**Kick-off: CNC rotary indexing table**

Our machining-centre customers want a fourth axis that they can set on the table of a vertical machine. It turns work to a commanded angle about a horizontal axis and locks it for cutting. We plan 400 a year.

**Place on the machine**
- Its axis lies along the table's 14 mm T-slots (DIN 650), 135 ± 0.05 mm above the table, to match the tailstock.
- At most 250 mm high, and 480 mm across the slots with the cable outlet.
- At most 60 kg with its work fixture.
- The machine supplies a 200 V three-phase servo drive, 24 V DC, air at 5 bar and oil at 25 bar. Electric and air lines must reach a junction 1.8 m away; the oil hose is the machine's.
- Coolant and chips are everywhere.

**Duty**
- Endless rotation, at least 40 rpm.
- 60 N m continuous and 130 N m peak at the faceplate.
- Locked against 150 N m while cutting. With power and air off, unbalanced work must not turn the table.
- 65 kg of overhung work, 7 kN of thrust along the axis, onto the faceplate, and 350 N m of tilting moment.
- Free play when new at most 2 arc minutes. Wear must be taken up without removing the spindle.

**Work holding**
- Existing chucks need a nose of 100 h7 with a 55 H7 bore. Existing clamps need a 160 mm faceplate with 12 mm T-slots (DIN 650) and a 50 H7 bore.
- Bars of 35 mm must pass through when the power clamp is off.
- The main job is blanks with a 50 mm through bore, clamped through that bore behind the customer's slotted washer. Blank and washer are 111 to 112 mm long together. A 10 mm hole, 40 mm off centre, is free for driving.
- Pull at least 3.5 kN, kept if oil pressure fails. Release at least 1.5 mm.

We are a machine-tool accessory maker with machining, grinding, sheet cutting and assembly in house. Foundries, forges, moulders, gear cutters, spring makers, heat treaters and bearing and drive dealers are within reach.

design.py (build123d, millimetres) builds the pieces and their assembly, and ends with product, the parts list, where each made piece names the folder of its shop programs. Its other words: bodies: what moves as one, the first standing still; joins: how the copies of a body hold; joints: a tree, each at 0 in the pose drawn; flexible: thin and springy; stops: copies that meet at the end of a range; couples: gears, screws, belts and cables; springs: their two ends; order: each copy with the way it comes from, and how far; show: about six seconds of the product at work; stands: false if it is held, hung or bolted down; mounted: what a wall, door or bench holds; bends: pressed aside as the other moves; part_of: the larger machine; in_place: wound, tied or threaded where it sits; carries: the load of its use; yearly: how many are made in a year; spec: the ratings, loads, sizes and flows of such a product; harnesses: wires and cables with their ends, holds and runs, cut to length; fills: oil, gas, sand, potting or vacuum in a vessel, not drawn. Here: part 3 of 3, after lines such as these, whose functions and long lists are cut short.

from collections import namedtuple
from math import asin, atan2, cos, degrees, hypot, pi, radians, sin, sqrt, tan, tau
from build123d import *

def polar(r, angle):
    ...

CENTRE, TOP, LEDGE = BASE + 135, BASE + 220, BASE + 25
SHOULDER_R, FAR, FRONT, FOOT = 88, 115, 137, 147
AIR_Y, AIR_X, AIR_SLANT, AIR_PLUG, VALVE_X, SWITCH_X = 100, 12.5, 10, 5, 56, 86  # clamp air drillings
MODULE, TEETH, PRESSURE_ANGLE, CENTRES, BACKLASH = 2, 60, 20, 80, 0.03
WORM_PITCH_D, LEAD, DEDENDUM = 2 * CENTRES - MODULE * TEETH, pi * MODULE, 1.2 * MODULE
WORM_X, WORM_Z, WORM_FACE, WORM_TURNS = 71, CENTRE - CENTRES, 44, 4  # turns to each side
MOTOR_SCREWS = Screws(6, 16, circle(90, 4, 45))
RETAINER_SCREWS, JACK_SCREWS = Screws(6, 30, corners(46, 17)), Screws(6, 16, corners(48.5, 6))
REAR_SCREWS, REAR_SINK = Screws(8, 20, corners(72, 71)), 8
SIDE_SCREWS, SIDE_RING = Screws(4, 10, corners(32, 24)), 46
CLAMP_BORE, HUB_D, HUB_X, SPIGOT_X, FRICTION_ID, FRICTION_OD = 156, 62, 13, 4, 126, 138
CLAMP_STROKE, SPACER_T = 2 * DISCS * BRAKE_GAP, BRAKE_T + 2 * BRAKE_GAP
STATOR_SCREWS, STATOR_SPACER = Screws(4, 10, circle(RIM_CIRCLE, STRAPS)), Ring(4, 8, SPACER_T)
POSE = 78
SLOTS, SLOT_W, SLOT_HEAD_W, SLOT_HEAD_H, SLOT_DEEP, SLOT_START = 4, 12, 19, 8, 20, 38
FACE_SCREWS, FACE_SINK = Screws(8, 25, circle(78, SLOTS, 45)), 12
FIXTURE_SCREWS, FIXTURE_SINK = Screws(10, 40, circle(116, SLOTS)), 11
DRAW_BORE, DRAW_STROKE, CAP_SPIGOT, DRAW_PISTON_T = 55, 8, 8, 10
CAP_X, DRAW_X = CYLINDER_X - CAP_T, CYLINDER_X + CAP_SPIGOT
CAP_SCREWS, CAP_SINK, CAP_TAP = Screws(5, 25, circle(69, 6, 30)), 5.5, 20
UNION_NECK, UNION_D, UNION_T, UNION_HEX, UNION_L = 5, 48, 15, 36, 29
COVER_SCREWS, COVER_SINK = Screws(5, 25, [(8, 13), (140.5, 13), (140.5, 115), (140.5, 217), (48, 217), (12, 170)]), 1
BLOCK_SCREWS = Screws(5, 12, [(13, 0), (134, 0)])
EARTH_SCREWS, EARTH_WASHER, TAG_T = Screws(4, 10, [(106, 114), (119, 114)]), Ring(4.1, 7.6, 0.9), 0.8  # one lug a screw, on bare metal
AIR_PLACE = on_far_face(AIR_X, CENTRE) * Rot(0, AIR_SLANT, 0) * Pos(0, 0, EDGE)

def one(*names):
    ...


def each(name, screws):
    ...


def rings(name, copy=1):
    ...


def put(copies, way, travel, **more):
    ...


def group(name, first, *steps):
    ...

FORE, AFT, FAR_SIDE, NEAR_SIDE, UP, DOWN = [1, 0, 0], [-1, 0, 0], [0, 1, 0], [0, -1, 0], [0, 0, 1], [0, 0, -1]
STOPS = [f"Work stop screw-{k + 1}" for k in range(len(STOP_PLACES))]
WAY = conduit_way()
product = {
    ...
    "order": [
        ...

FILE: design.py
        group("worm", "Retainer", put(rings("Worm bearing"), NEAR_SIDE, 20), put(one("Worm shaft"), NEAR_SIDE, 90), put(one("Bearing spacer"), FAR_SIDE, 70),
              put(rings("Worm bearing", 2), FAR_SIDE, 70), put(one("Lock nut"), FAR_SIDE, 60), put(one("Worm seal"), FAR_SIDE, 40),
              put(one("Retainer O-ring"), NEAR_SIDE, 190), put(each("Backlash set screw", JACK_SCREWS), FAR_SIDE, 25)),
        put(["@worm"], FAR_SIDE, 200, lead=LEAD, at=[WORM_X, 0, WORM_Z]),
        put(each("Retainer screw", RETAINER_SCREWS), FAR_SIDE, 35),
        put(rings("Far bearing"), NEAR_SIDE, 40),
        put(one("Circlip"), NEAR_SIDE, 30),
        put(one("Side O-ring"), NEAR_SIDE, 10),
        put(one("Side plate"), NEAR_SIDE, 10),
        put(each("Side plate screw", SIDE_SCREWS) + one("Sight glass"), NEAR_SIDE, 20),
        put(one("Servo motor", "Motor shaft"), FAR_SIDE, 50),
        put(each("Motor screw", MOTOR_SCREWS), FAR_SIDE, 130),
        put(one("Outer piston O-ring") + each("Return spring", STATOR_SCREWS), AFT, 45),
        group("piston", "Clamp piston", put(one("Inner piston O-ring"), AFT, 20)),
        group("clamp", "Rear plate", put(one("Neck seal"), AFT, 20), put(one("Rear O-ring"), FORE, 20), put(["@piston"], FORE, 20)),
        put(["@clamp"], AFT, 30),
        put(each("Rear plate screw", REAR_SCREWS) + one("Gallery plug"), AFT, 35),
        group("cylinder", "Cylinder", put(one("Breather"), [0, *polar(1, POSE)], 15), put(one("Pull washer"), AFT, 100), put(one("Die spring"), AFT, 100),
              group("draw piston", "Draw piston", put(["Cylinder O-ring-2"], AFT, 15)), put(["@draw piston"], AFT, 120), put(one("Drawbar"), FORE, 40),
              group("cap", "Cylinder cap", put(one("Cylinder O-ring"), FORE, 15)), put(["@cap"], AFT, 20),
              put(each("Cylinder screw", CAP_SCREWS), AFT, 30)),
        put(["@cylinder"], AFT, 360),
        put(one("Faceplate"), FORE, 190),
        put(each("Faceplate screw", FACE_SCREWS), FORE, 45),
        *[put([nut], [0, *polar(1, POSE + 360 * k / SLOTS)], 40) for k, nut in enumerate(each("T-nut", FIXTURE_SCREWS))],
        group("fixture", "Fixture ring", put(one("Drawbar bush"), FORE, 30), put(one("Fixture plate"), FORE, 30), put(one("Drive pin"), FORE, 30),
              *[put(STOPS[2 * k:2 * k + 2], [0, *polar(1, POSE + 45 + 90 * k)], 15) for k in range(4)]),
        put(["@fixture"], FORE, 165),
        put(each("Fixture screw", FIXTURE_SCREWS) + one("Drawbar head"), FORE, 60),
        put(one("Head screw"), FORE, 50),
        put(one("Union rotor", "Union body"), AFT, 20),
        put(one("Hose adapter"), AFT, 20),
        put(one("Drilling plug"), list(AIR_PLACE.z_axis.direction), 20),
        put(one("Solenoid valve", "Pressure switch") + ["Breather-3"], FAR_SIDE, 20),
        put(one("Cover gasket"), FAR_SIDE, 140),
        group("cover", "Motor cover", put(["Breather-2"], FAR_SIDE, 20), put(one("Conduit gland", "Gland seal"), FAR_SIDE, 20),
              put(one("Conduit"), list(WAY % 0), 20),
              *[put([f"Earth {name}-3"], NEAR_SIDE, 140) for name in ("terminal", "washer", "screw")]),
        put(each("Earth terminal", EARTH_SCREWS) + one("Cable clip"), FAR_SIDE, 20),
        put(each("Earth washer", EARTH_SCREWS) + one("Clip washer"), FAR_SIDE, 20),
        put(each("Earth screw", EARTH_SCREWS) + one("Clip screw"), FAR_SIDE, 20),
        put(["@cover"], FAR_SIDE, 140),
        put(each("Cover screw", COVER_SCREWS), FAR_SIDE, 160),
        put(each("Guide block", BLOCK_SCREWS), DOWN, 15),
        put(each("Guide block screw", BLOCK_SCREWS), DOWN, 25),
        put(one("Drain plug"), FORE, 25),
        put(one("Sealing ring", "Eye bolt blank"), UP, 20),
        put(one("Fill plug"), UP, 20),
        {"put": one("Cable tie"), "in_place": "tied"},
    ],
    "show": [
        {"move": {"release": DRAW_STROKE}, "seconds": 0.6},
        {"move": {"release": 0}, "seconds": 0.6},
        {"move": {"motor": 90 * TEETH, "swivel": 90}, "seconds": 1.6},
        {"move": {"clamp": CLAMP_STROKE}, "seconds": 0.4},
        {"move": {"clamp": 0}, "seconds": 0.4},
        {"move": {"motor": 180 * TEETH, "swivel": 180}, "seconds": 1.6},
        {"move": {"clamp": CLAMP_STROKE}, "seconds": 0.4},
        {"move": {"release": DRAW_STROKE}, "seconds": 0.6},
    ],
    "carries": [{"on": ["Fixture plate-1"], "newtons": 750}],
    "fills": [{"in": "Housing-1", "of": "mineral oil", "litres": 0.37}],
    "spec": {
        "volts": 200, "watts": 750, "grams": 56500,  # with fixture and cylinder; fuses and overload trip belong to the machine's servo drive
        "mates": [["Faceplate-1", "T-slot 12"], ["Retainer-1", "servo 80 input"], ["Worm shaft-1", "keyed hub 19"], ["Cylinder cap-1", "G3/8 port", [CAP_X, 0, CENTRE], AFT]],
        "loads": [{"joint": "index", "newton_metres": 147},  # what the wheel's teeth may carry; the motor gives it only at its peak
                  {"on": "Fixture plate-1", "newtons": 7840, "way": AFT}, {"in": "Cylinder-1", "bar": 25}],
        "flows": [{"of": "air", "bar": 5, "in": [VALVE_X, FAR - 10, CENTRE], "out": [SPIGOT_X + 2, CLAMP_BORE / 2 - 1, CENTRE], "bore": 2},
                  {"of": "oil", "bar": 25, "in": [CAP_X - UNION_NECK - UNION_L - 15, 0, CENTRE], "out": [DRAW_X - 3, 0, CENTRE], "bore": 6}],
    },
}
